We make rehabilitation equipment and sell it through dealers to clinics and to patients at home. We need a powered hand mobiliser, worn on the forearm and hand, that opens and closes the four fingers for patients who can't yet do so themselves.

1. It fits a left hand up to 85 mm across the knuckles. It is no wider than 160 mm over everything, so that the arm can rest on a table.
2. It turns each fingertip through at least 250° between open hand and fist. The joints of each finger stay free to share that bend in their own way.
3. At its fastest it opens, closes and opens the hand again in 35 s or less.
4. It gives 22 N at the drive's output, before the finger attachments, anywhere in the stroke. When the hand resists, it reverses at or below that load.
5. One stiff finger never gets more than 0.25 N m about its end joint, even if the electronics fail, and the other fingers keep moving.
6. A carer can free the hand without power and without tools.
7. It adjusts along the forearm by at least 8 mm each way, without tools, to suit the wearer's knuckles.
8. The arm padding and whatever wraps the fingers come off for washing.
9. The worn unit weighs 700 g or less.
10. It runs on 12 V and draws no more than 6 W. It connects to our existing hand controller by a round 4.5 mm lead with six cores: electronics supply, motor supply (cut by the controller's stop key), two returns and an RS-485 pair.
11. It is used indoors for up to four hours a day. Dealers must be able to exchange the finger attachments with hand tools, without opening the drive.
12. We expect to sell 200 a year.

The designer's answer:

## Taking four fingers round into a fist

The fingertip must turn 250°, but no machine part may pass through the hand or forearm. I take the knuckle line as the main axis, A1, and weigh the layouts at the brief's limits.

| Option | Result |
|---|---|
| One arm each side, pivoted at A1 | Must itself turn 250°. Starting 68° above the finger line, it ends at 178°, in the forearm |
| Rigid finger links, pivoted at every joint | Each pivot must match one person's finger, and the links dictate how the joints share the bend |
| A gearmotor for each finger | Four of the size chosen below weigh 4 × 92 = 368 g; smaller ones still need four gear trains and four sensors |
| Motor beside the knuckles | Adds at least its diameter of 22 mm, where 18 mm is left of the 160 mm |
| **Motor across the back of the hand, two geared arms, one bar, four chains** | **Chosen** |

On each side a fixed arm runs from the drive to A1. A 55 mm swing arm turns there and carries a 25 mm lever, and a bar joins the two levers. The lever turns half as far as its arm, in the same sense, so the bar turns 1.5 times as far. Under load, 190° at A1 gives 285° at the bar.

## Torque at the knuckles

The worst place is the fist. There the bar moves as if on a 90 mm arm, so 22 N needs 22 × 0.090 = 1.98 N m at A1.

- **Motor:** a bought 22 mm planetary gearmotor, 370:1, 18 rpm, 0.6 N m.
- **Reduction:** 20:40 teeth to a cross shaft, then 18:72 at A1, which is 8:1.
- **Available:** a fixed ceiling of 0.14 A passes about 0.36 N m. With an assumed efficiency of 0.72, 0.36 × 8 × 0.72 = 2.07 N m.
- **Teeth:** if one side carries everything, the 18-tooth pinion takes 0.72 / 0.0045 = 160 N, before the train's friction. That is 160 / (3.2 × 0.5 × 0.31) = 323 MPa. If the drive runs into the lever's stop, the swing arm's idlers take up to 2.07 / 0.005 = 414 N, or 809 MPa. Both call for hardened steel.
- **Idlers:** each pin takes two tooth forces, 320 N at work. On a 3 × 3 mm bush that is 36 MPa.
- **Shaft bearings:** the 695 beside the motor takes about 250 N, against a static rating of about 430 N.
- **Bar:** 5 mm hexagon on a 96 mm span. With 22 N in the middle, 528 N mm / 13 mm³ = 41 MPa.

## Gear trains in thin arms

Module 0.5 keeps the 72-tooth wheel to 37 mm over its tips, inside a 40 mm boss. Four idlers bridge each arm. In the swing arm their number must be even, or the lever would uncurl as the arm closes.

The fixed arm is 7 mm thick. Fixed arm, swing arm and cover together take 16.8 mm a side, which leaves 104 mm between the covers at the knuckles and 97 mm between the lever pivots.

Idler pins are held in one piece and enter sockets 0.06 mm wider in the next. That equals two position zones of 0.03 mm, so pieces need no matching in pairs.

## Leaving the finger joints free

Each chain has 9 to 12 links at 8.5 mm pitch, and each pivot swings 50° either way. Two wire ropes run along it, 4 mm either side of the pivots. What one rope winds on, the other pays out, so the sum of the bends stays constant. The bar sets the fingertip's angle, and the finger decides how its joints share it.

A 26 N spring in the chain's end keeps 13 N in each rope. Both stay taut up to 26 × 0.004 = 0.10 N m. Above that the end gives by an estimated 6 to 13°.

## Letting one stiff finger go

A current limit can't protect one finger: the 2.07 N m that it must allow for the bar would put 2.07 / 1.5 = 1.4 N m on it. So each chain has a mechanical release, a sprung roller in the single notch of a hub keyed to the bar. Its spring, of 0.65 mm wire, presses with 12.5 N in the notch and 22.5 N out of it. It should let go at 0.13 to 0.17 N m, an estimate still to be tested. It re-engages only at the angle it left. At 0.225 N m, the most expected with high friction, a rope carries 0.225 / 0.004 = 56 N of its 330 N.

## Drive, sensing and wiring

The cross shaft drives both sides alike. A potentiometer geared 17:46 from it turns 290° of its 340° over the whole stroke, so no homing is needed. The board reads motor current and sets reversal by the potentiometer's angle, from about 1.0 N m at A1 in the open hand to 1.98 N m in the fist, which is 22 N at the bar throughout. Three short leads join it to socket, motor and potentiometer, and no wire crosses a driven joint. Only the controller lead, clipped to the splint, follows the drive's adjustment along the forearm.

## Pieces and processes at 200 a year

| Pieces | Material | Process | What it asks of the shape |
|---|---|---|---|
| Arm cases, covers, levers, brackets, chain mounts, saddle, slide | 6061-T6 | Milled, anodised | Pockets open to one face; matching holes in one set-up |
| Side plates, mount lids | 6061-T6 | Laser-cut | Flat; pin holes reamed afterwards |
| Drive gears, release hubs | 42CrMo4 | Turned; gears hobbed, hubs notched; hardened | Clear run-out for the hob; root fillets at gear hubs |
| Cross shaft | 42CrMo4 | Turned, flats milled | All flats face one way |
| Sensor wheel, sensor pinion | Acetal, brass | Turned, hobbed | Plain bores with a flat |
| Crossbar | Brass | Sawn from drawn hexagon, ends chamfered, cross-drilled | Constant section |
| Lever pivot bushes, spring shoes | Phosphor bronze, brass | Turned | Plain round shapes |
| Release and rope springs | Spring steel | Coiled | Release spring's ends ground |
| Board | FR4 | Etched, placed | Flat, two screw holes |
| Housing, finger plates | PA12 | Sintered | Free form, 2 mm housing walls |
| Links, 8,400 a year | Acetal | Moulded | 1° draft on the lugs, parting on the middle plane |
| Splint; liner, nail pads | ABS; foam | Cut; splint bent hot | Splint: flat back, two bends |
| Straps, cuffs | Fabric | Cut from tape or cloth; cuff tips formed | Straight tapes, one seam |

Gearmotor, potentiometer, socket, bearings, idler bushes, pins, ropes, rollers, knobs, rings and fasteners are bought.

## Building and servicing

Brackets, motor, potentiometer and cross shaft form one unit, which is screwed into the housing. Each side is built on rigging pins with its arms in line. The motor runs to the matching reading, and the sides go on over the shaft pinions. The chains, threaded on the bar, drop into open slots in the levers.

Four turns of two knobs free the bar and all four chains. To exchange a chain, a dealer eases its hub's set screw and slides it off the end of the bar, after any chain outside it.

The drive slides on the splint's saddle and locks in one of five seats 5 mm apart.

## Check against the brief

| Need | Verdict |
|---|---|
| 85 mm hand, 160 mm wide | Met: 97 mm between lever pivots (the knobs, 83 mm apart, stay with the bar outside the hand); 142 mm over the screw heads |
| 250° | Met: 285°, or 259° if a chain end gives 13° at each end of travel |
| 35 s cycle | Met: 29 s at 18 rpm |
| 22 N, reversal | Missed in the reversal. That the drive gives 22 N in the fist isn't shown either: the 4% in hand rests on the assumed efficiency and leaves out the links' own weight. If it falls short, the 0.14 A ceiling must rise. One torque setting, held to 22 N in the open hand, would act at about 11 N in the fist, so the board sets reversal by the potentiometer's angle. But the four releases can let go below that, at 4 × 0.13 × 1.5 = 0.78 N m at A1, so it must also reverse once all four have, together or one by one, but not when only one stiff finger's has. Whether the current shows the difference has to be tested. Efficiency to be tested |
| 0.25 N m a finger | Missed for a finger kept straight, as shown below. The release's own limit is to be tested: 0.13 to 0.17 estimated, or 0.225 if friction reaches 0.15. With 0.7 mm wire the release spring would be a third stronger and pass 0.3 N m at that friction. With less friction the release lets go at only 0.13 to 0.17 N m, of which the chain takes about 0.09; whether the 0.04 to 0.08 N m left still moves a patient's finger must be checked. Nor does the release limit a straight pull: in the fist, a middle finger kept straight lies about 150 mm from the bar, but its chain spans only 11 + 11 × 8.5 + 34 = 139 mm. The chain then drags on that finger and holds back the others, so all four chains, which fall short alike, must be longer or let go under pull too |
| Freed without power or tools | Met: two knobs |
| 8 mm adjustment | Met: 10 mm each way |
| Washing | Met: liner peels off, cuffs unbutton; straps and nail pads stay on |
| 700 g | Missed: about 790 g estimated |
| 12 V, 6 W | Met: 12 × (0.10 + 0.14) = 2.9 W |
| Controller lead | Met: 4.5 mm lead on a six-pin socket, with two supplies, two returns and the RS-485 pair |
| Four hours a day | To be tested: about 500 cycles a day on ropes bent round a 3.5 mm radius |
| Exchange by dealers | Met: complete chains, with a hexagon key |
| 200 a year | Met: only the links need an injection mould |

Chain friction is the main doubt. At an estimated 0.09 N m each, four chains take 4 × 0.09 × 1.5 = 0.54 N m at A1. That leaves about 17 N at the bar in the fist while they all move. Friction and rope life should be proved on one chain first. The excess mass is the price of metal gear trains on both sides. Would you accept 790 g? Saving 90 g would mean redesigning the arms and their gears.

The model that follows has no means yet of reversing once all four releases have let go, or of limiting a chain's pull on a straight finger. Both must be put right, and the reversal and the releases tested, before any unit goes to a patient. The mass needn't hold up release if you accept it.

design.py (build123d, millimetres) builds the pieces and their assembly, and ends with product, the parts list, where each made piece names the folder of its shop programs. Its other words: bodies: what moves as one, the first standing still; joins: how the copies of a body hold; joints: a tree, each at 0 in the pose drawn; stops: copies that meet at the end of a range; loops: pins that close a linkage; couples: gears, screws, belts and cables; followers: pushed along until they touch; springs: their two ends; cables: drawn only; order: each copy with the way it comes from, and how far; show: about six seconds of the product at work; stands: false if it is held, hung or bolted down; mounted: what a wall, door or bench holds; yearly: how many are made in a year; spec: the ratings, loads, sizes and flows of such a product; drives: what moves each axis; tools: tool points with their payload; harnesses: wires and cables with their ends, holds and runs, cut to length; tolerances: datums, sizes and fits that matter, by piece. Part 1 of 3:

FILE: design.py
"""Portable hand mobiliser: one motor swings two geared arms, whose crossbar rolls four finger chains from open hand to fist."""

import cmath
import math
from functools import cache

from build123d import *


# ---------------------------------------------------------------- skeleton
WIDTH = 138  # over the side arms; A1, the knuckle axis, is the z axis
HALF, STAND = WIDTH / 2, 2.1  # the lower side arm lies on its two screw heads
MIDDLE = STAND + HALF
SIDES = (1, -1)  # thumb side (upper), little-finger side (lower)
SIDE_ANGLE, SWING_ANGLE, LEVER_ANGLE = 130, 11, 105  # of the three links, from +x
LOST_MOTION = 3  # of A1 each way under load: backlash, play and wind-up of both trains
EXTENSION, FLEXION = 57 + LOST_MOTION, -133 - LOST_MOTION  # travel of A1; the bar turns 1.5 times as far, 285 deg under load
OVERRUN = 2  # from the electronic limits to the hard stops
LEVER_LENGTH = 25
LEAD_IN = 0.3
RUN_PLAY = 0.04  # off every journal
END_PLAY = 0.15  # at each face of a gear
CLEAR = {1.6: 1.8, 2: 2.4, 2.5: 2.9, 3: 3.4}  # ISO 273 holes
SUNK = 2.24  # ISO 10642 head over thread
WASHER, WIDE_WASHER = (2.7, 6, 0.5), (3.2, 7, 0.5)  # ISO 7089 M2.5 and M3

# ---------------------------------------------------------------- gears
MODULE, BACKLASH, PRESSURE_ANGLE = 0.5, 0.02, 20  # backlash off each gear; teeth and bronze bushes run in PTFE grease, NLGI 2
SENSOR_BACKLASH = 0.08  # off the acetal wheel, whose potentiometer sits in a drilled hole
MOTOR_TEETH, SHAFT_WHEEL_TEETH, SENSOR_PINION_TEETH, SENSOR_TEETH = 20, 40, 17, 46
PINION_TEETH, IDLER_TEETH, WHEEL_TEETH = 18, 20, 72
SUN_TEETH, OUTPUT_TEETH = 20, 40
IDLERS = 4  # in each arm; an even number curls the lever the same way as the arm
SIDE_TRAIN = [WHEEL_TEETH, *[IDLER_TEETH] * IDLERS, PINION_TEETH]
SWING_TRAIN = [SUN_TEETH, *[IDLER_TEETH] * IDLERS, OUTPUT_TEETH]
SIDE_CENTRES, SWING_CENTRES = ([MODULE * (sum(train[:k]) + sum(train[1:k + 1])) / 2 for k in range(len(train))] for train in (SIDE_TRAIN, SWING_TRAIN))
SWING_LENGTH = SWING_CENTRES[-1]  # 55
GEAR_W, MOTOR_GEAR_W = 3.2, 4
TIP_ROOM, MESH_WINDOW = 0.3, 8
IDLER_PIN_D, IDLER_PIN_L, PIN_SOCKET, COVER_SOCKET = 3, 6, 1.15, 1.4
POSITION = 0.03  # zone of the holes for idler pins and dowels, which each piece gets in one set-up on the mill
PATTERN_PLAY = 2 * POSITION  # one piece sets a row of pins; the holes of the piece that goes over them are wider by both zones
PIN_SOCKET_D = IDLER_PIN_D + PATTERN_PLAY  # in side case and swing cover
IDLER_BUSH_D, IDLER_BUSH_L, IDLER_PLAY = 4.5, 3, 0.03  # PTFE-lined wrapped bush, ISO 3547
SUN_SQUARE, LEVER_SQUARE, SQUARE_PLAY = (4.5, 0.5), (6, 1.1), 0.03  # across flats, corner radius; 20 and 40 teeth mesh alike on all four seats
RIG = SIDE_ANGLE - 180 - SWING_ANGLE  # A1 with the arms in line: there two rigging pins time each side
RIG_D, RIG_R, OUTPUT_RIG_R = 2, 17, 7  # their holes, from A1 and from A2
FLAT = 0.5  # depth of the flats on round shafts
BORE_PLAY = 0.05  # a broached bore moves so much in the quench
SENSOR_GRIP = 0.07  # the acetal wheel's bore is so much under size, and grips the potentiometer's shaft and its flat
PIN_PRESS, PIN_SLIP = 0.02, 0.03  # a hole is reamed so much under size to grip a pin, or over size to slide on it
HUB_D, HUB_L, INNER_HUB_D, INNER_HUB_L = 6.8, 1.65, 7.5, 2.65  # gears on the cross shaft, outside and inside its bearings
ROOT_R = 0.5  # between hub and gear, against cracks in the quench
MOTOR_PINION_W, MOTOR_HUB_D, MOTOR_HUB_L, SENSOR_HUB_D, SENSOR_HUB_L = 7.6, 5.6, 2.3, 8, 1

# ---------------------------------------------------------------- arms; a depth counts inward from the outer face
BOSS_D, SIDE_W, SIDE_LENGTH = 40, 25, 71.5
SWING_W, SMALL_BOSS_D = 20, 24
EDGE_R, NECK_R = 1, 3.5
CASE_T, PLATE_T, COVER_T, DISC_T = 5.5, 1.5, 2, 2
FLOOR = 2
ARM_GAP = 0.3
SIDE_T = CASE_T + PLATE_T
SWING_DEPTH = SIDE_T + ARM_GAP
COVER_DEPTH = SWING_DEPTH + CASE_T
GEAR_DEPTH = FLOOR + END_PLAY
ARM_BEARING, SHAFT_BEARING, MOTOR_BEARING = (8, 16, 5), (5, 13, 4), (4, 9, 4)  # 688, 695, 684: bore, outside, width
MOTOR_BEARING_SUNK = 0.3  # its inner ring clears the side plate
PILOT = 0.5  # the 688's outer ring centres the swing case
BEARING_DEPTH = SWING_DEPTH + PILOT - ARM_BEARING[2]
SUN_DEPTH = BEARING_DEPTH + ARM_BEARING[2]  # the sun's screw clamps the 688's inner ring through the sun
SUN_STEP_D, SUN_STEP_L, POST_SHORT, POST_PRESS = 9.8, 0.4, 0.2, 0.006  # the post's k5 seat ends short of the ring
SUN_END = COVER_DEPTH - END_PLAY
POST_SHOULDER_D, WHEEL_HUB_D, WHEEL_LIP_D = 10, 25.5, 14
HUB_SCREW_R, HUB_SCREW_ANGLES = 10.5, (60, 180, 300)
DOWEL_D, DOWEL_L, DOWEL_DEPTH, DOWEL_HOLE = 2.5, 10, 2.5, 3.6
STOP_R, STOP_PLAY = 14.6, 0.1  # the dowel in the arm wheel is the stop pin too
ARM_DOWELS = [(66, 8), (66, -8)]
COVER_SCREWS, COVER_THREAD = [(34.5, 7), (34.5, -7)], 3.6
END_THREAD, SCREW_ROOM_D, SCREW_ROOM = 7, 8, 3  # M2.5 in the post, M3 in the output gear
SHOULDER_L, SHOULDER_THREAD = 6.5, 3  # the case screw's shoulder is the axle of the first idler
POCKET_AT, POCKET_W, POCKET_ANGLES = 12.8, 10, (117, 128, 139)  # lighten the swing case
SIDE_POCKET_AT, SIDE_POCKET_L, SIDE_POCKET_W = (40, 9), 44, 4  # lighten the side case
JOURNAL_D, BUSH_D, BUSH_FLANGE_D, BUSH_FLANGE_T = 8, 10, 14, 0.6
FLOOR_BUSH_L, FLOOR_BUSH_SEAT, BUSH_PRESS, JOURNAL_EDGE = 1.35, 1.25, 0.03, 0.15
LEVER_DEPTH = COVER_DEPTH + COVER_T + BUSH_FLANGE_T + 0.1
LEVER_T, LEVER_W, LEVER_CRANK = 5, 13, 35
LEVER_WEB, LEVER_BEVEL, BEVEL_ARC = 2, 1, 250  # seat of its screw; the edge that the outer fingers pass
BLOCK_L, BLOCK_T, KNOB_LEVEL = 14, 10, 5.5  # the lever's end, which takes the bar
RAMP_FOOT, RAMP_H, RAMP_EDGE = 37.2, 5.5, 6  # stop block on the swing cover
RAMP_ANGLE = 30  # that of a chamfer mill
HEX, HEX_PLAY = 5, 0.05  # the crossbar, across flats
SLOT_END, SLOT_FLOOR, SLOT_R = 2, 2.95, 1.5  # the bar lifts out of an open slot in each lever
BAR_DEPTH = LEVER_DEPTH + SLOT_END + ARM_GAP
BAR_L = WIDTH - 2 * BAR_DEPTH
KNOB_D, KNOB_T, KNOB_STUD = 13, 4, 6
DOG_D, DOG_L, DOG_HOLE = 2, 1.5, 2.2  # the knob's point locks the bar in the slot; four turns free it
DOG_HOLES = [BAR_L / 2 + s * (HALF - LEVER_DEPTH - KNOB_LEVEL) for s in SIDES]

# ---------------------------------------------------------------- drive housing, about the cross shaft
HOUSING_DEPTH = 4.5
HOUSING_HALF = HALF - HOUSING_DEPTH
NOSE_R, PALM_Y, SEAM_Y, SEAM_GAP = 14.5, -4, 6, 0.4
BACK_END, BACK_MIDDLE, BACK_HALF = -26, -36, 15  # the back flares toward the socket
BACK_LEAN, BACK_END_R, BACK_MIDDLE_R, PALM_R = 5, 12, 5, 3
WALL, END_WALL, LIP_L = 2, 2.3, 70
MOTOR_Y = MODULE * (MOTOR_TEETH + SHAFT_WHEEL_TEETH) / 2
SENSOR_Y = MODULE * (SENSOR_PINION_TEETH + SENSOR_TEETH) / 2
BRACKET_SCREW_X, BRACKET_SCREW_DEPTHS = -16.5, (13.5, 23.5)
BRACKET_R = NOSE_R - WALL - 0.3
NOSE_SCREW_DEPTH, NOSE_THREAD, NOSE_PAD = 10.75, 4.5, (8, 5.5)  # a third screw in each bracket takes the drive's reaction
NOSE_CORE_D, NOSE_CORE_L = 2.5, 7.5  # its core hole runs through to the shaft's, and is drilled before the bearing seat is bored
SHELL_SCREW_X, SHELL_SCREW_DEPTH, SHELL_SCREW_SEAT = -22.6, 12, -1.5
BOSS_W, TAPPING_PILOT, TAPPING_HOLE, TAPPING_HEAD = 5.6, 1.7, 2.6, 4.6  # for 2.2 tapping screws
FLANGE_T, GEAR_GAP, SHELF_T, BRACKET_H = 6.5, 7, 3, 20  # the brackets' C section
LEG_BACK, LEG_FRONT, LEG_TOP, LEG_R, LEG_THREAD = -19.5, -13.2, 13, 3.2, 7
ACCESS_D, SHAFT_HOLE_D, MOTOR_HOLE_D = 5.5, 11, 7
UNIT_DEPTH = SIDE_T + FLANGE_T + GEAR_GAP + SHELF_T  # mounting face of motor and potentiometer
SHAFT_GEAR_DEPTH = SIDE_T + SHAFT_BEARING[2] + INNER_HUB_L
SHAFT_D, SHAFT_END_D, SHAFT_DEPTH = 6, SHAFT_BEARING[0], 2.4
SHAFT_L, SHAFT_SEAT_D = WIDTH - 2 * SHAFT_DEPTH, SHAFT_END_D - 0.02
SHAFT_END_L = SIDE_T + SHAFT_BEARING[2] + 0.1 - SHAFT_DEPTH
SHAFT_FLATS = [[(SHAFT_END_D / 2 - FLAT, SIDE_T + 0.1 - SHAFT_DEPTH), (SHAFT_D / 2 - FLAT, SHAFT_GEAR_DEPTH + w + 0.05 - SHAFT_DEPTH)]
               for w in (GEAR_W, MOTOR_GEAR_W)]  # lower and upper end: height and length of the flats on each side of the round bearing seat
MOTOR_D, GEARHEAD_L, CAN_L, MOTOR_PILOT_D, MOTOR_PILOT_H = 22, 25.5, 32, 12, 2  # 22 mm planetary gearmotor
UNIT_SHAFT_D, MOTOR_SHAFT_L, MOTOR_PCD, MOTOR_THREAD = 4, 16, 17, 4
MOTOR_SCREW_ANGLES, TERMINAL_R, TERMINAL_L = (0, 90, 180), 7, 4
POT_D, POT_L, POT_BUSH_D, POT_BUSH_L, POT_SHAFT_L, POT_PITCH = 16, 9, 7, 5.5, 9.7, 4
POT_EARS, POT_EAR_W, POT_EAR_T = [(-10.2, 0), (10.2, 0)], 4.4, 1.5  # two screws clock it
SOCKET_Y, SOCKET_HOLE, SOCKET_TAB_W, SOCKET_TAB_TOP = 14.5, 12.2, 23, 24  # GX12 panel socket
RIB_W, RIB_H = 3.5, 4.6  # behind the socket's tab
GX_THREAD, GX_FRONT, GX_BACK, GX_FLANGE, GX_BORE, GX_CUP, GX_PIN_R, GX_NUT = 12, 9.5, 6.5, 15, 9.6, 3.5, 2.7, 14
PLUG_L, CABLE_D = 30, 4.5
BOARD_L, BOARD_W, BOARD_T, BOARD_X, BOARD_Y = 68, 22, 1.6, -18, 2.5
BOARD_HOLES, BOARD_HOLE_D = [(30.5, 0), (-30.5, 0)], 2.4

# ---------------------------------------------------------------- finger chains
CHAIN_SPACING, MOUNT_ANGLE = 23, LEVER_ANGLE - LEVER_CRANK - 90
CHAIN_BENDS = {  # at each pivot, from the mount to the chain end
    "index": [6, -3, -13, -19, -19, -16, -12, -11, -9, -7, -6],
    "middle": [-13, -5, -1, -2, -6, -10, -14, -17, -18, -14, -7, -1],
    "ring": [2, -6, -11, -13, -13, -12, -10, -9, -8, -6, -5, -4, -3],
    "little": [-5, -17, -23, -18, -15, -9, -7, -4, -1, 4],
}
OPEN_REACH, FIST_TIP = 1.15, (-26, -36)  # a fingertip lies so many times further from A1 in the open hand, and here in the fist
PITCH, LINK_SWING, LINK_W, LINK_T = 8.5, 50, 11, 8  # the lugs meet just past this swing
CHEEK_R, LUG_L, LINK_GAP, DRAFT = 4.1, 3.5, 0.2, 1
LUG_BACK = (PITCH - LUG_L) / 2
TONGUE_R, TONGUE_T, TONGUE_ROOT, FORK_GAP = 3.5, 4.4, 0.4, 0.1  # the tongue is the ropes' pulley
FORK = TONGUE_T / 2 + FORK_GAP  # inner face of a cheek
PIVOT_D, PIVOT_PLAY, PIVOT_GRIP = 3, 0.2, 8.2  # semi-tubular rivet 3 x 10, set loose
LINK_HOLES = [(-PIVOT_PLAY / 2, 0), (PITCH + PIVOT_PLAY / 2, 0)]  # wider apart by their play, so that the chain has its pitch when the ropes press it shut
PIVOT_HEAD, PIVOT_ROLL, PIVOT_BORE = (5.5, 0.9), (4.5, 0.7), (2.1, 1.3)  # diameter, height
ROPE_D, ROPE_WAY, ROPE_FLOOR = 1, 1.3, 2.1  # bright stainless rope 0.7, 7 x 49, 330 N, in clear nylon, greased
ROPE_R = TONGUE_R + ROPE_D / 2  # the ropes' arm at every pivot
GUIDE_Y, ROPE_WRAP = 7.4, 19  # a guide as round as the tongue holds each rope wrapped on it by this angle when straight
NIPPLE_D, NIPPLE_L, NIPPLE_PLAY = 2.5, 4, 0.1  # a barrel nipple is swaged on each end of each rope, in a length jig
MOUNT_W, MOUNT_BACK, MOUNT_PIVOT, MOUNT_CORNER = 13, 9, 11, (1.6, 1.2)
MOUNT_BOTTOM, MOUNT_TOP, LID_T = -3.5, TONGUE_T / 2, 1.5
MOUNT_FRONT = MOUNT_PIVOT - LUG_BACK
LID_SCREWS, LID_SCREW = [(-6.3, s * 4.2) for s in SIDES], (1.6, 5)
MOUNT_FLOOR, HEX_MOUTH, MOUNT_R, ROOM_R = -2.1, 6.2, 1.6, 0.8
HORN_L, HORN_W = 14.5, 7.5  # it holds the release spring
MOUNT_NIPPLES, MOUNT_SLOT = [(5.8, s * 4.25) for s in SIDES], 1.5
# Each chain has its own overload release: a sprung roller in the one notch of a greased hub on the bar. It lets go at about 0.15 N m either way, which is
# 7.5 N at 20 mm from a finger's end joint, then drags by 0.02 N m, and drops in again only at the angle that it left
RELEASE_HUB_D, RELEASE_HUB_T, MOUNT_SCREW, KEY_HOLE_D = 10, 4.2, (2.5, 2), 1.8
ROLLER_D, ROLLER_L, ROLLER_AT, ROLLER_PLAY = 3, 4, 5.6, 0.05
NOTCH_ANGLE, NOTCH_ROOT_R = 80, 1
ROLLER_LIFT = (RELEASE_HUB_D - RUN_PLAY + ROLLER_D) / 2 - ROLLER_AT
RELEASE_SPRING = dict(wire=0.65, outer=4, active_coils=4.25, free_length=7.4, fitted_length=6.3)  # 12.5 N seated, 22.5 N lifted; its ends are ground
RELEASE_SEAT, SPRING_PLAY = ROLLER_AT + ROLLER_D / 2 + RELEASE_SPRING["fitted_length"], 0.3
# One spring in each chain's end pushes it off the last link, and so keeps both ropes taut, yet light enough to slide in their guides
ROPE_SPRING = dict(wire=0.7, outer=4.5, active_coils=8, free_length=13.5, fitted_length=8.8)  # 26 N
SHOE_HEAD, SHOE_SPIGOT = (4.4, 0.7), (3.1, 2.5)  # diameter, length
TAKE_UP, GIVE = 1.2, 0.3  # the last pivot's slot: outward as the chain beds in, inward to hook the ropes
ROPE_SEAT = TONGUE_R + SHOE_HEAD[1] + ROPE_SPRING["fitted_length"]
END_SCREW, END_RECESS, END_RECESS_D, END_CHEEK_R = 15, 0.8, 6.4, 3.9
END_NIPPLES, END_ROOM_T, KEYHOLE_L = [(END_SCREW + 1, s * 3) for s in SIDES], 1.8, 2.5
STEM_L, FINGER_ANGLE = 22, 65  # from the last pivot to the cuff, and from there to the finger
FINGER_X, NECK, NECK_LIP, NECK_BLEND = 13, (-6.5, -0.5), 1.3, 4  # the finger's axis; the neck, along the finger; the lip ahead of it, over the front band
FINGER_PLATE_W, FINGER_PLATE_T, FINGER_PLATE_R = 12, 2.5, 0.8  # it lies on the nail, inside the cuff
NAIL_PAD_T, NAIL_PAD_ARC, NAIL_PAD_OVER = 1.5, 84, 1  # the pad stands out over the plate's rear edge
CUFF_D, CUFF_L, CUFF_FRONT, TIP_H, WELT = 22, 23, 6, 4, 0.4
NAIL_PAD_L = CUFF_L - LINK_GAP + NAIL_PAD_OVER
BAND_W, BAND_T, BAND_AT, BAND_END = 8, 0.5, -13, 30  # hook-and-loop tape; its end lies at this angle from the finger's pad
TIP_BAND_W, TIP_BAND_AT, TIP_BAND_LAP = 6, 2.8, 100  # the front band lifts the fingertip, 16 mm ahead of where the plate presses; it laps itself by this angle
CUFF_RING_WIRE, CUFF_RING_SPAN, CUFF_RING_X = 1.5, 4.4, 0.4

# ---------------------------------------------------------------- splint and straps: x along the splint, y out of its back
SPLINT_AT, SPLINT_YAW, SPLINT_DROOP = (-56, 23, MIDDLE), 12, 5
SPLINT_T, LINER_T, WEBBING = 3, 5, 1
SPLINT_TAIL, SPLINT_NOSE, SPLINT_FLAT, SPLINT_R, WING_ANGLE = -127, 34, 13, 18, 45
WING_TAIL, WING_WIDE, WING_NARROW, WING_STEP, WING_R = -143, 23, 13, (-60, -44), 10
SADDLE_TAIL, SADDLE_NOSE, SADDLE_W, SADDLE_T, SADDLE_EAR_D = -51, 24, 17, 6, 6.5
SADDLE_HOLES = [(x, y) for x in (-24, 16) for y in (-9, 9)]
DOVETAIL_W, DOVETAIL_H, DOVETAIL_ANGLE, DOVETAIL_PLAY = 13, 4, 60, 0.06  # the drive slides on the saddle
RAIL_TAIL, RAIL_NOSE, RAIL_H, GROOVE_END = -20, 10, 3.7, -31
SLIDE_TAIL, SLIDE_W, SLIDE_T, SLIDE_R = -61, 13, 3.5, 2
SLIDE_SCREWS, SLIDE_INSERT_L = (-9.5, 3.5), 5
FIT_AT, FIT_STEPS, FIT_SEAT = -45, range(-10, 11, 5), 1  # the saddle's knob stands free behind the housing; its seats in the slide bring A1 onto the knuckles
FIT_STUD, FIT_PITCH, FIT_COLLAR, FIT_HEAD_D = (4, 8), 0.7, (8, 6), 16
FIT_SLOT_W, FIT_SEAT_D = FIT_STUD[0] + 0.2, FIT_COLLAR[0] + 0.2
INSERT_OVER = 1  # heat-set inserts
HOOK_D, HOOK_T, HOOK_PADS = 19, 1, (-104, -70, -36, 0)  # the liner peels off these for washing
PAD_X, PAD_L, PAD_W, PAD_H, PAD_LIP = 2, 32, 20, 15.5, 2  # the housing's foot, whose lips take the slide between them
CLIP_X, CLIP_Z, CLIP_T, CLIP_W, CLIP_REACH = -119, -5, 1.2, 10, 10  # cable clip
RIVET_D, RIVET_HOLE, RIVET_AT, WEBBING_START = 3, 3.2, 6.2, 0.2  # along the wing
RIVET_SUNK_D, RIVET_HEAD = 5.5, (5.25, 1.8)  # every head on the skin side lies flush
RING_WIRE, RING_SPAN, RING_AT = 2.5, 7.5, 15
STRAP_END = -75  # a strap ends under the arm, at this angle
FOLD, SEWN, TAB_R, FLARE_R = 9, 4, 3, 20  # folded end of a strap, what of it is sewn, neck of a fold, loose end of a tongue
RING_LOOP = RING_WIRE / 2 + 0.05 + WEBBING / 2
STRAPS = {  # all are straight tapes, and swivel on one rivet. ring and rivet: x of the two anchors; droop: of the ring; skew: of strap and tongue as worn, toward +x from their anchors
    "Forearm": dict(w=28, ring=-95, droop=0, top=51, top_r=22, front=-64, skew=3, rivet=-70, low_r=22, tongue_skew=-13, flare=-6, tip=(-70, 14)),
    "Wrist": dict(w=25, ring=-30, droop=20, top=44, top_r=22, front=-56, skew=-8, rivet=-32, low_r=23, tongue_skew=-9, flare=5, tip=(-61, 21)),
    "Palm": dict(w=20, ring=22, droop=45, top=39, top_r=22, front=-53, skew=-6, rivet=-4, low_r=14, tongue_skew=10, flare=12, tip=(-55, 20)),
}


# ================================================================ places
def polar(r, angle):
    return Vector(r * math.cos(math.radians(angle)), r * math.sin(math.radians(angle)))


A1 = Vector(0, 0)
A2 = polar(SWING_LENGTH, SWING_ANGLE)
BAR = A2 + polar(LEVER_LENGTH, LEVER_ANGLE)
SHAFT = polar(SIDE_CENTRES[-1], SIDE_ANGLE)
MOTOR, SENSOR = SHAFT + Vector(0, MOTOR_Y), SHAFT + Vector(0, SENSOR_Y)
BLOCK_ANGLE = LEVER_ANGLE - LEVER_CRANK
OUTPUT_PHASE = SWING_ANGLE - RIG * SUN_TEETH / OUTPUT_TEETH  # of its rigging hole
HOUSING = Location((SHAFT.X, SHAFT.Y, MIDDLE))
SADDLE = Location(SPLINT_AT) * Rot(Z=SPLINT_YAW)
SPLINT = SADDLE * Rot(Y=-SPLINT_DROOP)  # only the splint is left- or right-handed
PALMWARD, DORSAL, BACKWARD = Rot(X=90), Rot(X=-90), Rot(Y=-90)  # z to -y, to +y, to -x
SLIDE = SADDLE * DORSAL * Pos(Z=SADDLE_T)
SPLINT_SCREWS = [(p.X, p.Z) for p in ((Rot(Y=SPLINT_DROOP) * DORSAL * Pos(at)).position for at in SADDLE_HOLES)]
BOARD = HOUSING * Plane((BOARD_X, BOARD_Y, 0), x_dir=(0, 0, 1), z_dir=(0, 1, 0)).location
SOCKET = HOUSING * Pos(BACK_MIDDLE + WALL, SOCKET_Y) * Rot(Y=-90)
CLIP = SPLINT * Plane((CLIP_X, 0, CLIP_Z), x_dir=(0, 0, 1), z_dir=(0, 1, 0)).location
NAIL = Plane((STEM_L, 0, 0), x_dir=polar(1, FINGER_ANGLE - 90), z_dir=polar(1, FINGER_ANGLE))  # behind the cuff: x into the finger, z along it
UP = (Align.CENTER, Align.CENTER, Align.MIN)


def level(side, depth):
    return MIDDLE + side * (HALF - depth)


def inward(side, at, depth, angle=0):
    """A place on either side, so deep under the outer face, with z toward the hand."""
    return Location((at.X, at.Y, level(side, depth)), (0, 0, angle)) * Rot(X=90 + 90 * side)


def outward(side, at, depth, angle=0):
    return inward(side, at, depth, angle) * Rot(X=180)


def meshing(train, first, line):
    """The angle at which each gear of a straight train stands, tooth in gap."""
    angles = [first]
    for before, teeth in zip(train, train[1:]):
        angles.append(line + 180 + 180 / teeth - (angles[-1] - line) * before / teeth)
    return angles


def chain(k):
    """The mount of chain k, then its pivots; the last one carries the chain end."""
    places = [Location((BAR.X, BAR.Y, MIDDLE + (1.5 - k) * CHAIN_SPACING), (0, 0, MOUNT_ANGLE))]
    for i, bend in enumerate(list(CHAIN_BENDS.values())[k]):
        places.append(places[-1] * Location((PITCH if i else MOUNT_PIVOT, 0, 0), (0, 0, bend)))
    return places


def wing(along, above, side=1):
    """(y, z) of a point so far along a wing of the splint, and so far above its outer face."""
    p = Vector(-SPLINT_R, SPLINT_FLAT) + polar(SPLINT_R + above, WING_ANGLE) + polar(along, WING_ANGLE + 90)
    return Vector(p.X, side * p.Y)


def on_wing(x, along, above, side=1):
    """A place on a wing, z out of its outer face."""
    p = wing(along, above, side)
    return Pos(x, p.X, p.Y) * Rot(X=side * WING_ANGLE - 90)


# ================================================================ gears
@cache
def teeth_outline(teeth, backlash=BACKLASH):
    """Involute spur gear with a tooth on +x."""
    pitch, alpha = MODULE * teeth / 2, math.radians(PRESSURE_ANGLE)
    base, tip, root = pitch * math.cos(alpha), pitch + MODULE, pitch - 1.25 * MODULE
    foot = max(base, root)

    def half(r):
        roll = math.acos(min(base / r, 1))
        return math.degrees((math.pi * MODULE / 2 - backlash) / (2 * pitch) + math.tan(alpha) - alpha - math.tan(roll) + roll)

    with BuildSketch() as outline:
        with BuildLine():
            for k in range(teeth):
                a = 360 * k / teeth
                for way in (-1, 1):
                    ThreePointArc(*[polar(r, a + way * half(r)) for r in (foot, pitch, tip)])
                    if foot > root:
                        Line(polar(root, a + way * half(foot)), polar(foot, a + way * half(foot)))
                ThreePointArc(polar(tip, a - half(tip)), polar(tip, a), polar(tip, a + half(tip)))
                Line(polar(root, a + half(foot)), polar(root, a + 360 / teeth - half(foot)))
        make_face()
    return outline.sketch


def tip_r(teeth):
    return MODULE * (teeth + 2) / 2


def hexagon(across):
    """Flats square to x."""
    with BuildSketch() as outline:
        RegularPolygon(across / 2, 6, major_radius=False, rotation=30)
    return outline.sketch


def square(across, corner_r, play=0):
    with BuildSketch() as outline:
        RectangleRounded(across + play, across + play, corner_r)
    return outline.sketch


def hub(d, start, end, root_r=ROOT_R):
    """A hub or journal, with its fillet on the gear's face."""
    with BuildPart() as part:
        with BuildSketch(Plane.XZ):
            with BuildLine():
                Polyline((d / 2 + root_r, start), (0, start), (0, end), (d / 2, end), (d / 2, start + root_r))
                RadiusArc((d / 2, start + root_r), (d / 2 + root_r, start), -root_r)
            make_face()
        revolve(axis=Axis.Z)
    return part.part


def hub_gear(teeth, width, hub_d, hub_l, bore, root_r=ROOT_R, mouth=0, backlash=BACKLASH, play=BORE_PLAY):
    """A gear for a shaft with a flat, which faces +x, as a tooth does."""
    with BuildPart() as gear:
        extrude(teeth_outline(teeth, backlash), width, dir=(0, 0, 1))
        add(hub(hub_d, width, width + hub_l, root_r))
        with BuildSketch():
            Circle((bore + play) / 2)
            with Locations((bore - FLAT + play / 2, 0)):
                Rectangle(bore, bore, mode=Mode.SUBTRACT)
        extrude(amount=width + hub_l, mode=Mode.SUBTRACT)
        if mouth:
            with Locations((0, 0, width + hub_l)):
                CounterSinkHole(bore / 2 - FLAT, mouth / 2, counter_sink_angle=90)
    return gear.part


SHAFT_PINION = (PINION_TEETH, GEAR_W, HUB_D, HUB_L, SHAFT_END_D, 0.4, SHAFT_END_D + 2 * LEAD_IN)
SHAFT_WHEEL = (SHAFT_WHEEL_TEETH, MOTOR_GEAR_W, INNER_HUB_D, INNER_HUB_L, SHAFT_D)
SENSOR_PINION = (SENSOR_PINION_TEETH, GEAR_W, INNER_HUB_D - 0.4, INNER_HUB_L, SHAFT_D, 0.3)
MOTOR_PINION = (MOTOR_TEETH, MOTOR_PINION_W, MOTOR_HUB_D, MOTOR_HUB_L, UNIT_SHAFT_D)
SENSOR_WHEEL = (SENSOR_TEETH, GEAR_W, SENSOR_HUB_D, SENSOR_HUB_L, UNIT_SHAFT_D, ROOT_R, UNIT_SHAFT_D + 2 * LEAD_IN)


def make_shaft_pinion():
    return hub_gear(*SHAFT_PINION)


def make_shaft_wheel():
    return hub_gear(*SHAFT_WHEEL)


def make_motor_pinion():
    return hub_gear(*MOTOR_PINION)


def make_sensor_pinion():
    return hub_gear(*SENSOR_PINION)


def make_sensor_wheel():
    return hub_gear(*SENSOR_WHEEL, backlash=SENSOR_BACKLASH, play=-SENSOR_GRIP)


def make_idler():
    with BuildPart() as gear:
        Cylinder(tip_r(IDLER_TEETH) + 0.1, GEAR_W, align=UP)
        chamfer(gear.edges().group_by(Axis.Z)[-1], LEAD_IN + 0.1)  # the teeth slide into mesh
        extrude(teeth_outline(IDLER_TEETH), GEAR_W, dir=(0, 0, 1), mode=Mode.INTERSECT)
        Hole(IDLER_BUSH_D / 2)  # ground, H7
    return gear.part


def make_sun_gear():
    """Its step, on top, bears on the inner ring of the 688 alone."""
    with BuildPart() as gear:
        extrude(teeth_outline(SUN_TEETH), SUN_END - SUN_DEPTH, dir=(0, 0, 1))
        with BuildSketch(Plane.XY.offset(SUN_END - SUN_DEPTH)):
            Circle(tip_r(SUN_TEETH) + 1)
            Circle(SUN_STEP_D / 2, mode=Mode.SUBTRACT)
        extrude(amount=-SUN_STEP_L, mode=Mode.SUBTRACT)
        extrude(square(*SUN_SQUARE, BORE_PLAY), SUN_END - SUN_DEPTH, mode=Mode.SUBTRACT)
    return gear.part


def make_arm_wheel():
    with BuildPart() as wheel:
        extrude(teeth_outline(WHEEL_TEETH), GEAR_W, dir=(0, 0, 1))
        add(hub(WHEEL_HUB_D, GEAR_W, SWING_DEPTH - GEAR_DEPTH))
        with Locations((0, 0, SWING_DEPTH - GEAR_DEPTH)):  # seat of the 688 bearing
            CounterBoreHole(WHEEL_LIP_D / 2, ARM_BEARING[1] / 2, ARM_BEARING[2] - PILOT)
        chamfer(wheel.faces().sort_by(Axis.Z)[-1].inner_wires()[0].edges(), LEAD_IN)
        with Locations(*[polar(HUB_SCREW_R, a) for a in HUB_SCREW_ANGLES]):
            Hole(2.5 / 2)  # M2.5
        with Locations((-STOP_R, 0)):
            Hole((DOWEL_D + STOP_PLAY) / 2)
    return wheel.part


OUTPUT_STUB = FLOOR_BUSH_L - 0.05
OUTPUT_SHOULDER = LEVER_DEPTH - SWING_DEPTH - GEAR_DEPTH - 0.05
OUTPUT_END = LEVER_DEPTH + LEVER_T - LEVER_WEB - SWING_DEPTH - GEAR_DEPTH  # the lever's web is clamped on this face


def make_output_gear():
    """A tooth gap, the rigging hole and a flat of the square lie on +x."""
    with BuildPart() as gear:
        extrude(Rot(Z=180 / OUTPUT_TEETH) * teeth_outline(OUTPUT_TEETH), GEAR_W, dir=(0, 0, 1))
        with Locations((0, 0, -OUTPUT_STUB)):
            Cylinder((JOURNAL_D - RUN_PLAY) / 2, OUTPUT_STUB, align=UP)
        add(hub(JOURNAL_D - RUN_PLAY, GEAR_W, OUTPUT_SHOULDER))
        ends = gear.faces().sort_by(Axis.Z)
        chamfer(ends[0].edges() + ends[-1].edges(), JOURNAL_EDGE)
        extrude(square(*LEVER_SQUARE, -SQUARE_PLAY), OUTPUT_END)
        with Locations((0, 0, OUTPUT_END)):
            Hole(3 / 2, END_THREAD)
        with Locations((OUTPUT_RIG_R, 0)):
            Hole(RIG_D / 2)
    return gear.part


# ================================================================ arms
def arm_outline(length, width, end_d):
    """The large boss on A1, a shank and a round end."""
    with BuildSketch() as outline:
        Circle(BOSS_D / 2)
        Rectangle(length, width, align=(Align.MIN, Align.CENTER))
        with Locations((length, 0)):
            Circle(end_d / 2)
        fillet([v for v in outline.vertices() if abs(abs(v.Y) - width / 2) < 0.01 and v.X < length - 1], NECK_R)
    return outline.sketch


def gear_room(train, centres):
    with BuildSketch() as room:
        for teeth, x in zip(train, centres):
            with Locations((x, 0)):
                Circle(tip_r(teeth) + TIP_ROOM)
        Rectangle(centres[-1], MESH_WINDOW, align=(Align.MIN, Align.CENTER))
    return Pos(0, 0, FLOOR) * room.sketch


def side_pockets():
    with BuildSketch() as pockets:
        with Locations(*[(SIDE_POCKET_AT[0], s * SIDE_POCKET_AT[1]) for s in SIDES]):
            SlotOverall(SIDE_POCKET_L, SIDE_POCKET_W)
    return Pos(0, 0, FLOOR) * pockets.sketch


def make_side_case():
    """The fixed arm. Its post carries the A1 bearing and, on a square, the sun."""
    with BuildPart() as case:
        extrude(arm_outline(SIDE_LENGTH, SIDE_W, SIDE_W), CASE_T)
        fillet(case.edges().group_by(Axis.Z)[0], EDGE_R)
        extrude(gear_room(SIDE_TRAIN, SIDE_CENTRES), CASE_T, mode=Mode.SUBTRACT)
        extrude(side_pockets(), CASE_T, mode=Mode.SUBTRACT)
        Cylinder(POST_SHOULDER_D / 2, BEARING_DEPTH, align=UP)
        Cylinder((ARM_BEARING[0] + POST_PRESS) / 2, SUN_DEPTH - POST_SHORT, align=UP)
        chamfer(case.edges().group_by(Axis.Z)[-1], LEAD_IN)
        extrude(square(*SUN_SQUARE), SUN_END - POST_SHORT)
        with Locations((0, 0, SUN_END - POST_SHORT)):
            Hole(2.5 / 2, END_THREAD)
        with Locations(*[(x, 0, FLOOR) for x in SIDE_CENTRES[2:-1]]):
            Hole(PIN_SOCKET_D / 2, PIN_SOCKET)
        with Locations((SIDE_CENTRES[1], 0)):
            Hole(IDLER_PIN_D / 2)
        with Locations((SIDE_LENGTH, 0)):
            Hole(CLEAR[2.5] / 2)
        with Locations(*[(x, y, CASE_T) for x, y in ARM_DOWELS]):
            Hole((DOWEL_D + PIN_SLIP) / 2, DOWEL_HOLE)
    return case.part


def make_side_plate():
    """Closes the fixed arm. The ends of the notch round the hub stop A1."""
    middle = SWING_ANGLE + 180 - SIDE_ANGLE
    with BuildPart() as plate:
        extrude(arm_outline(SIDE_LENGTH, SIDE_W, SIDE_W), PLATE_T)
        with BuildSketch():
            Circle(WHEEL_HUB_D / 2 + 0.75)
            ends = [middle + FLEXION - OVERRUN / 2, middle + (FLEXION + EXTENSION) / 2, middle + EXTENSION + OVERRUN / 2]
            SlotArc(Edge.make_three_point_arc(*[polar(STOP_R, a) for a in ends]), DOWEL_D + 0.6)
            with Locations(polar(STOP_R - 1.5, ends[0]), polar(STOP_R - 1.5, ends[2])):
                Circle(DOWEL_D / 2 + 0.3)
        extrude(amount=PLATE_T, mode=Mode.SUBTRACT)
        with Locations((SIDE_CENTRES[1], 0)):
            Hole(IDLER_PIN_D / 2)
        with Locations(*[(x, 0) for x in SIDE_CENTRES[2:-1]]):
            Hole((IDLER_PIN_D - PIN_PRESS) / 2)
        with Locations((SIDE_CENTRES[-1], 0)):
            Hole(tip_r(PINION_TEETH) + TIP_ROOM)  # the closed arm goes on over the pinion
        with Locations((0, -RIG_R)):
            Hole(RIG_D / 2)
        with Locations((SIDE_LENGTH, 0)):
            Hole(CLEAR[2.5] / 2)
        with Locations(*ARM_DOWELS), Locations(Pos(Z=PLATE_T), Rot(X=180)):
            CounterSinkHole((DOWEL_D + PATTERN_PLAY) / 2, DOWEL_D / 2 + LEAD_IN, counter_sink_angle=90)
    return plate.part


RIG_HOLES = [(0, s * RIG_R) for s in SIDES]


def boss_pockets():
    """Between the hub screws of the swing case."""
    with BuildSketch() as pockets:
        for s in SIDES:
            SlotArc(Edge.make_three_point_arc(*[polar(POCKET_AT, s * a) for a in POCKET_ANGLES]), POCKET_W)
    return Pos(0, 0, FLOOR) * pockets.sketch


def make_swing_case():
    with BuildPart() as case:
        extrude(arm_outline(SWING_LENGTH, SWING_W, SMALL_BOSS_D), CASE_T)
        fillet(case.edges().group_by(Axis.Z)[0], EDGE_R)
        extrude(gear_room(SWING_TRAIN, SWING_CENTRES), CASE_T, mode=Mode.SUBTRACT)
        extrude(boss_pockets(), CASE_T, dir=(0, 0, 1), mode=Mode.SUBTRACT)
        Hole(tip_r(SUN_TEETH) + TIP_ROOM)
        Hole((ARM_BEARING[1] + RUN_PLAY) / 2, PILOT)
        with Locations(*[(x, 0, FLOOR) for x in SWING_CENTRES[1:-1]]):
            Hole(IDLER_PIN_D / 2, PIN_SOCKET)
        with Locations((SWING_LENGTH, 0, FLOOR)):
            Hole(BUSH_D / 2, FLOOR_BUSH_SEAT)
            with Locations((OUTPUT_RIG_R, 0)):
                Hole(RIG_D / 2, PIN_SOCKET)
        with Locations(*RIG_HOLES):
            Hole(RIG_D / 2)
        with Locations(*[polar(HUB_SCREW_R, a) for a in HUB_SCREW_ANGLES]):
            Hole(CLEAR[2.5] / 2)
        with Locations((-STOP_R, 0)):
            Hole((DOWEL_D - PIN_PRESS) / 2)
        with Locations(*[(x, y, CASE_T) for x, y in COVER_SCREWS]):
            Hole(2 / 2, COVER_THREAD)
    return case.part


def swing_cover(hand):
    """Closes the swing arm. The ramped block stops the lever just past full extension."""
    stop = LEVER_ANGLE - SWING_ANGLE + (EXTENSION + OVERRUN) * SUN_TEETH / OUTPUT_TEETH
    with BuildPart() as cover:
        with BuildSketch(Plane.XY.offset(COVER_T)):
            with Locations(((RAMP_FOOT + SWING_LENGTH - LEVER_W / 2) / 2, hand * (RAMP_EDGE - SWING_W / 2) / 2)):
                Rectangle(SWING_LENGTH - LEVER_W / 2 - RAMP_FOOT, RAMP_EDGE + SWING_W / 2)
            with Locations((SWING_LENGTH, 0)):
                Circle(SMALL_BOSS_D / 2 + 0.8, mode=Mode.SUBTRACT)
                Rectangle(SWING_W - 3, BOSS_D, mode=Mode.SUBTRACT)
                Rectangle(BOSS_D, LEVER_W, rotation=hand * stop, mode=Mode.SUBTRACT)
        extrude(amount=RAMP_H)
        with Locations(Location((RAMP_FOOT, 0, COVER_T), (0, RAMP_ANGLE, 0))):
            Box(BOSS_D, BOSS_D, BOSS_D, align=(Align.MAX, Align.CENTER, Align.CENTER), mode=Mode.SUBTRACT)
        extrude(arm_outline(SWING_LENGTH, SWING_W, SMALL_BOSS_D), COVER_T)
        with Locations((0, 0, COVER_T)):
            Cone(BOSS_D / 2, BOSS_D / 2 - DISC_T, DISC_T, align=UP)
        Hole(SCREW_ROOM_D / 2, SCREW_ROOM)  # room for the sun's screw
        with Locations(*[(x, 0) for x in SWING_CENTRES[1:-1]]):
            Hole(PIN_SOCKET_D / 2, COVER_SOCKET)
        with Locations((SWING_LENGTH, 0)):
            Hole(BUSH_D / 2)
        with Locations((0, hand * RIG_R)):
            Hole(RIG_D / 2)
        with Locations(*[polar(HUB_SCREW_R, a) + Vector(0, 0, COVER_T + DISC_T) for a in HUB_SCREW_ANGLES]):
            CounterSinkHole(CLEAR[2.5] / 2, SUNK * 2.5 / 2, counter_sink_angle=90)
        with Locations(*[(x, y, COVER_T) for x, y in COVER_SCREWS]):
            CounterSinkHole(CLEAR[2] / 2, SUNK * 2 / 2, counter_sink_angle=90)
    return cover.part


def make_upper_swing_cover():
    return swing_cover(-1)


def make_lower_swing_cover():
    return swing_cover(1)


def make_floor_bush():
    with BuildPart() as bush:
        Cylinder((BUSH_D + BUSH_PRESS) / 2, FLOOR_BUSH_L, align=UP)
        chamfer(bush.edges().group_by(Axis.Z)[-1], JOURNAL_EDGE)
        Hole(JOURNAL_D / 2)
    return bush.part


def make_bush():
    with BuildPart() as bush:
        Cylinder(BUSH_FLANGE_D / 2, BUSH_FLANGE_T, align=UP)
        Cylinder((BUSH_D + BUSH_PRESS) / 2, BUSH_FLANGE_T + COVER_T, align=UP)
        chamfer(bush.edges().group_by(Axis.Z)[-1], LEAD_IN)
        with Locations((0, 0, BUSH_FLANGE_T + COVER_T)):
            CounterSinkHole(JOURNAL_D / 2, JOURNAL_D / 2 + LEAD_IN, counter_sink_angle=90)
    return bush.part


def bar_slot(hand):
    """Open on the side away from the chains."""
    with BuildSketch() as slot:
        with Locations(polar(LEVER_LENGTH, hand * LEVER_CRANK) + Vector(0, hand * (LEVER_W / 2 - SLOT_FLOOR))):
            RectangleRounded(HEX + HEX_PLAY, LEVER_W, SLOT_R)
    return slot.sketch


def lever_socket(hand):
    return Rot(Z=hand * (OUTPUT_PHASE - BLOCK_ANGLE)) * square(*LEVER_SQUARE)


def bevel_start(hand):
    return hand * LEVER_CRANK + 180 - BEVEL_ARC / 2


def lever(hand):
    """From A2 to the bar. x runs along the cranked end, whose knob clamps a flat of the bar."""
    bar = polar(LEVER_LENGTH, hand * LEVER_CRANK)
    with BuildPart() as part:
        with BuildSketch():
            Circle(SMALL_BOSS_D / 2)
            with Locations(bar / 2):
                Rectangle(LEVER_LENGTH, LEVER_W, rotation=hand * LEVER_CRANK)
            with Locations(bar):
                RectangleRounded(BLOCK_L, LEVER_W, 2)
        extrude(amount=LEVER_T)
        fillet([e for e in part.edges().filter_by(Axis.Z) if e.is_interior], NECK_R)
        with BuildSketch():
            with Locations(bar):
                RectangleRounded(BLOCK_L, LEVER_W, 2)
        extrude(amount=BLOCK_T)
        extrude(lever_socket(hand), LEVER_T - LEVER_WEB, mode=Mode.SUBTRACT)
        chamfer(part.faces().sort_by(Axis.Z)[0].inner_wires()[0].edges(), LEAD_IN)
        extrude(Pos(Z=SLOT_END) * bar_slot(hand), BLOCK_T, mode=Mode.SUBTRACT)
        with BuildSketch(Plane.XZ.rotated((0, 0, bevel_start(hand)))):
            with Locations((SMALL_BOSS_D / 2, LEVER_T)):
                RegularPolygon(LEVER_BEVEL, 4)
        revolve(axis=Axis.Z, revolution_arc=BEVEL_ARC, mode=Mode.SUBTRACT)
        with Locations(*[polar(SMALL_BOSS_D / 2 + 0.1, bevel_start(hand) + a) + Vector(0, 0, LEVER_T - LEVER_BEVEL) for a in (0, BEVEL_ARC)]):  # its run-outs
            Cone(0, 2 * LEVER_BEVEL, 2 * LEVER_BEVEL, align=UP, mode=Mode.SUBTRACT)
        with Locations((0, 0, LEVER_T)):  # the screw lies flush: the outer fingers pass here in a fist
            CounterSinkHole(CLEAR[3] / 2, SUNK * 3 / 2, counter_sink_angle=90)
        with Locations(Location((bar.X + BLOCK_L / 2, bar.Y, KNOB_LEVEL), (0, 90, 0))):
            Hole(3 / 2, BLOCK_L / 2)
    return part.part

def make_upper_lever():
    return lever(-1)


def make_lower_lever():
    return lever(1)


def make_crossbar():
    with BuildPart() as bar:
        Cylinder(HEX_MOUTH / 2, BAR_L, align=UP)
        chamfer(bar.edges().filter_by(GeomType.CIRCLE), (HEX_MOUTH - HEX) / 2 + LEAD_IN)
        with BuildSketch():
            RegularPolygon(HEX / 2, 6, major_radius=False)
        extrude(amount=BAR_L, mode=Mode.INTERSECT)
        with Locations(*[Pos(Z=z) * DORSAL for z in DOG_HOLES]):
            Hole(DOG_HOLE / 2)
    return bar.part


# ================================================================ drive
def on_side_arm(x, y):
    """A point of the side arm, from the cross shaft."""
    return polar(x, SIDE_ANGLE) + polar(y, SIDE_ANGLE + 90) - SHAFT


def bracket(hand):
    """A C section: the flange carries the side arm and the cross shaft, the shelf the motor or the potentiometer."""
    with BuildPart() as part:
        with BuildSketch():
            with Locations((0, hand * SENSOR_Y / 2)):
                SlotCenterToCenter(SENSOR_Y, 2 * BRACKET_R, rotation=90)
            with Locations((LEG_BACK / 2, hand * (PALM_Y + WALL + LEG_TOP) / 2)):
                RectangleRounded(-LEG_BACK, LEG_TOP - PALM_Y - WALL, 1)
        extrude(amount=BRACKET_H)
        fillet([e for e in part.edges().filter_by(Axis.Z) if abs(e.center().X - LEG_FRONT) < 2 and round(hand * e.center().Y, 2) in (PALM_Y + WALL, LEG_TOP)], LEG_R)
        with Locations((LEG_FRONT, 0, FLANGE_T), (LEG_FRONT, 0, UNIT_DEPTH - SIDE_T)):
            Box(BOSS_D, 2 * BOSS_D, GEAR_GAP, align=(Align.MIN, Align.CENTER, Align.MIN), mode=Mode.SUBTRACT)
        Hole(SHAFT_HOLE_D / 2)
        with Locations(Rot(X=180)):  # seat of the 695 bearing
            CounterSinkHole(SHAFT_BEARING[1] / 2, SHAFT_BEARING[1] / 2 + LEAD_IN, SHAFT_BEARING[2], 90)
        with Locations(*[(p.X, hand * p.Y) for p in (on_side_arm(*d) for d in ARM_DOWELS)]):
            Hole((DOWEL_D - PIN_PRESS) / 2, FLANGE_T)
        tail = on_side_arm(SIDE_LENGTH, 0)
        with Locations((tail.X, hand * tail.Y)):
            Hole(2.5 / 2, FLANGE_T)
        with Locations(*[Pos(BRACKET_SCREW_X, hand * (PALM_Y + WALL), d - SIDE_T) * PALMWARD for d in BRACKET_SCREW_DEPTHS]):
            Hole(3 / 2, LEG_THREAD)
        with Locations(Pos(0, -hand * BRACKET_R, NOSE_SCREW_DEPTH - SIDE_T) * PALMWARD):
            Hole(3 / 2, NOSE_THREAD)
            Hole(NOSE_CORE_D / 2, NOSE_CORE_L)
    return part.part


def make_motor_bracket():
    with BuildPart() as part:
        add(bracket(-1))
        with Locations((0, -MOTOR_Y)):
            Hole(MOTOR_HOLE_D / 2)
            with Locations(Rot(X=180)):  # seat of the 684 bearing
                CounterSinkHole(MOTOR_BEARING[1] / 2, MOTOR_BEARING[1] / 2 + LEAD_IN, MOTOR_BEARING[2] + MOTOR_BEARING_SUNK, 90)
            with Locations((0, 0, UNIT_DEPTH - SIDE_T)):
                Hole(MOTOR_PILOT_D / 2 + 0.05, SHELF_T)
            with Locations(*[polar(MOTOR_PCD / 2, -a) for a in MOTOR_SCREW_ANGLES]):
                Hole(CLEAR[2.5] / 2)
                Hole(ACCESS_D / 2, FLANGE_T)  # screw and driver pass the flange
    return part.part


def make_sensor_bracket():
    with BuildPart() as part:
        add(bracket(1))
        with Locations((0, SENSOR_Y)):
            Hole(POT_BUSH_D / 2 + 0.05)
            with Locations(*[(x, y, UNIT_DEPTH - SIDE_T) for x, y in POT_EARS]):
                Hole(2 / 2, SHELF_T)
    return part.part


def make_cross_shaft():
    """All flats face one way, which keeps the sides in phase."""
    with BuildPart() as shaft:
        Cylinder(SHAFT_SEAT_D / 2, SHAFT_L, align=UP)
        with Locations((0, 0, SHAFT_END_L)):
            Cylinder(SHAFT_D / 2, SHAFT_L - 2 * SHAFT_END_L, align=UP)
        chamfer([e for e in shaft.edges().filter_by(GeomType.CIRCLE) if not e.is_interior], LEAD_IN)
        for z, flats in zip((0, SHAFT_L), SHAFT_FLATS):
            for height, length in flats:
                with Locations((height, 0, z)):
                    Box(SHAFT_D, SHAFT_D, 2 * length, align=(Align.MIN, Align.CENTER, Align.CENTER), mode=Mode.SUBTRACT)
    return shaft.part


HOUSING_ROWS = [(-HOUSING_HALF, BACK_END, BACK_LEAN, BACK_END_R), (-BACK_HALF, BACK_MIDDLE, 0, BACK_MIDDLE_R),
                (BACK_HALF, BACK_MIDDLE, 0, BACK_MIDDLE_R), (HOUSING_HALF, BACK_END, BACK_LEAN, BACK_END_R)]  # z, back, its lean, its top radius


def housing_form(cover, wall=0):
    """The base's or the cover's outer body or, with a wall, the room in it."""
    r, seam = NOSE_R - wall, SEAM_Y + (-wall if cover else wall)
    with BuildPart() as form:
        for z, back, lean, back_r in HOUSING_ROWS:
            height = math.copysign(min(abs(z), HOUSING_HALF - END_WALL), z) if wall else z
            with BuildSketch(Plane.XY.offset(height)) as row:
                with BuildLine():
                    if cover:
                        corner = (back + wall + lean, SENSOR_Y + r)
                        Polyline((0, SENSOR_Y + r), corner, (back + wall, seam), (r, seam), (r, SENSOR_Y))
                        RadiusArc((r, SENSOR_Y), (0, SENSOR_Y + r), -r)
                    else:
                        corner = (back + wall, PALM_Y + wall)
                        crease = (-math.sqrt(r * r - corner[1] ** 2), corner[1])
                        Polyline((r, 0), (r, seam), (back + wall, seam), corner, crease)
                        ThreePointArc(crease, (0, -r), (r, 0))
                make_face()
                fillet(row.vertices().sort_by_distance(corner)[0], (back_r if cover else PALM_R) - wall)
                if not cover:
                    fillet(row.vertices().sort_by_distance(crease)[0], LEG_R + 0.3 if wall else EDGE_R)
        loft(ruled=True)
        if not wall:
            fillet([e for e in form.edges() if abs(e.center().Z) > HOUSING_HALF - 0.01 and abs(e.center().Y - SEAM_Y) > 0.01], EDGE_R)
    return form.part


def arm_recesses():
    """The side arms lie sunk in the housing's ends."""
    with BuildPart() as recesses:
        with BuildSketch(Plane.XY.offset(HOUSING_HALF), Plane.XY.offset(-HOUSING_HALF)):
            with Locations(on_side_arm(SIDE_LENGTH / 2, 0)):
                SlotCenterToCenter(SIDE_LENGTH, SIDE_W + 2 * ARM_GAP, rotation=SIDE_ANGLE)
        extrude(amount=SWING_DEPTH - HOUSING_DEPTH, both=True)
    return recesses.part


SHELL_SCREWS = [(SHELL_SCREW_X, SEAM_Y, s * (HALF - SHELL_SCREW_DEPTH)) for s in SIDES]
BRACKET_SCREWS = [Pos(BRACKET_SCREW_X, PALM_Y, s * (HALF - d)) * PALMWARD for s in SIDES for d in BRACKET_SCREW_DEPTHS]
NOSE_SCREWS = [Pos(0, -NOSE_R - 0.2, s * (HALF - NOSE_SCREW_DEPTH)) * PALMWARD for s in SIDES]


def make_housing_base():
    foot = Plane(HOUSING.inverse() * SLIDE * Pos(Z=SLIDE_T))
    with BuildPart() as base:
        with BuildSketch(foot.offset(-PAD_LIP)):
            with Locations((PAD_X, 0)):
                RectangleRounded(PAD_L, PAD_W, 2)
        extrude(amount=PAD_LIP + PAD_H)
        with Locations(foot.location * Rot(X=180)):
            with Locations((PAD_X, 0)):
                Box(PAD_L + 1, SLIDE_W + 0.2, PAD_LIP, align=UP, mode=Mode.SUBTRACT)
            with Locations(*[(x, 0) for x in SLIDE_SCREWS]):
                Hole((3 + INSERT_OVER) / 2, SLIDE_INSERT_L + 1.5)
        add(housing_form(False))
        add(housing_form(False, WALL), mode=Mode.SUBTRACT)
        with BuildSketch(*[Plane.XY.offset(screw.position.Z) for screw in NOSE_SCREWS]):  # pads under the brackets
            Circle(NOSE_R - WALL / 2)
            Circle(BRACKET_R, mode=Mode.SUBTRACT)
            Rectangle(NOSE_PAD[0], NOSE_R, align=(Align.CENTER, Align.MAX), mode=Mode.INTERSECT)
        extrude(amount=NOSE_PAD[1] / 2, both=True)
        add(arm_recesses(), mode=Mode.SUBTRACT)
        with Locations((BACK_MIDDLE, SEAM_Y)):  # the tab that carries the socket
            Box(WALL, SOCKET_TAB_TOP - SEAM_Y, SOCKET_TAB_W, align=(Align.MIN, Align.MIN, Align.CENTER))
        with Locations(*[(BACK_MIDDLE + WALL / 2, PALM_Y + WALL / 2, s * (SOCKET_TAB_W - RIB_W) / 2) for s in SIDES]):
            Box(RIB_H + WALL / 2, SOCKET_TAB_TOP - PALM_Y - WALL / 2, RIB_W, align=(Align.MIN, Align.MIN, Align.CENTER))
        with Locations(Location((BACK_MIDDLE, SOCKET_Y, 0), (0, 90, 0))):
            Hole(SOCKET_HOLE / 2, 2 * WALL)
        with Locations((NOSE_R - WALL, SEAM_Y)):  # a lip locates the cover's nose
            Box(2.8, 4, LIP_L, align=(Align.CENTER, Align.MAX, Align.CENTER))
            with Locations((-0.8, 0)):
                Box(1.2, 4, LIP_L)
        with Locations(*[(x - 0.5, y, z) for x, y, z in SHELL_SCREWS]):
            Box(BOSS_W + 1, SEAM_Y - PALM_Y - 1, BOSS_W + 1, align=(Align.CENTER, Align.MAX, Align.CENTER))
        with Locations(*[Pos(x, PALM_Y, z) * PALMWARD for x, _, z in SHELL_SCREWS]):
            CounterBoreHole(TAPPING_HOLE / 2, TAPPING_HEAD / 2, SHELL_SCREW_SEAT - PALM_Y)
        with Locations(*[Pos(BOARD_X + across, BOARD_Y, along) * PALMWARD for along, across in BOARD_HOLES]):
            Cylinder(BOSS_W / 2, BOARD_Y - PALM_Y - 1, align=UP)
            Hole(TAPPING_PILOT / 2, BOARD_Y - PALM_Y - 1)
        with Locations(*NOSE_SCREWS):
            Cylinder(3, WALL / 2, align=(Align.CENTER, Align.CENTER, Align.MAX))
        with Locations(*BRACKET_SCREWS, *NOSE_SCREWS):
            Hole(CLEAR[3] / 2, 2 * WALL)
            Cylinder(3, 3, align=UP, mode=Mode.SUBTRACT)  # spot face
    return base.part


def make_housing_cover():
    with BuildPart() as cover:
        add(housing_form(True))
        add(housing_form(True, WALL), mode=Mode.SUBTRACT)
        add(arm_recesses(), mode=Mode.SUBTRACT)
        with Locations((BACK_MIDDLE, SEAM_Y)):
            Box(3 * WALL, 2 * (SOCKET_TAB_TOP - SEAM_Y + ARM_GAP), SOCKET_TAB_W + 2 * ARM_GAP, mode=Mode.SUBTRACT)
        with Locations((NOSE_R, SEAM_Y)):  # shadow line along the seam
            Box(2 * SEAM_GAP, 2 * SEAM_GAP, WIDTH, mode=Mode.SUBTRACT)
        with Locations(*[Pos(p) * DORSAL for p in SHELL_SCREWS]):
            Box(BOSS_W, BOSS_W, 7.5, align=UP)
            Hole(TAPPING_PILOT / 2, 6.3)
    return cover.part


def make_drive_board():
    with BuildPart() as board:
        with BuildSketch():
            Rectangle(BOARD_L, BOARD_W)
            with Locations(*BOARD_HOLES):
                Circle(BOARD_HOLE_D / 2, mode=Mode.SUBTRACT)
        extrude(amount=BOARD_T)
    return board.part


# ================================================================ chains and cuffs
def rope_ways():
    """Under the guide of each lug, and on round the tongue."""
    with BuildSketch() as ways:
        with Locations((0, ROPE_FLOOR)):
            Rectangle(PITCH, LINK_W / 2, align=Align.MIN)
        with Locations((PITCH, 0), (PITCH / 2, GUIDE_Y)):
            Circle(TONGUE_R, mode=Mode.SUBTRACT)
        mirror(about=Plane.XZ)
    return ways.sketch
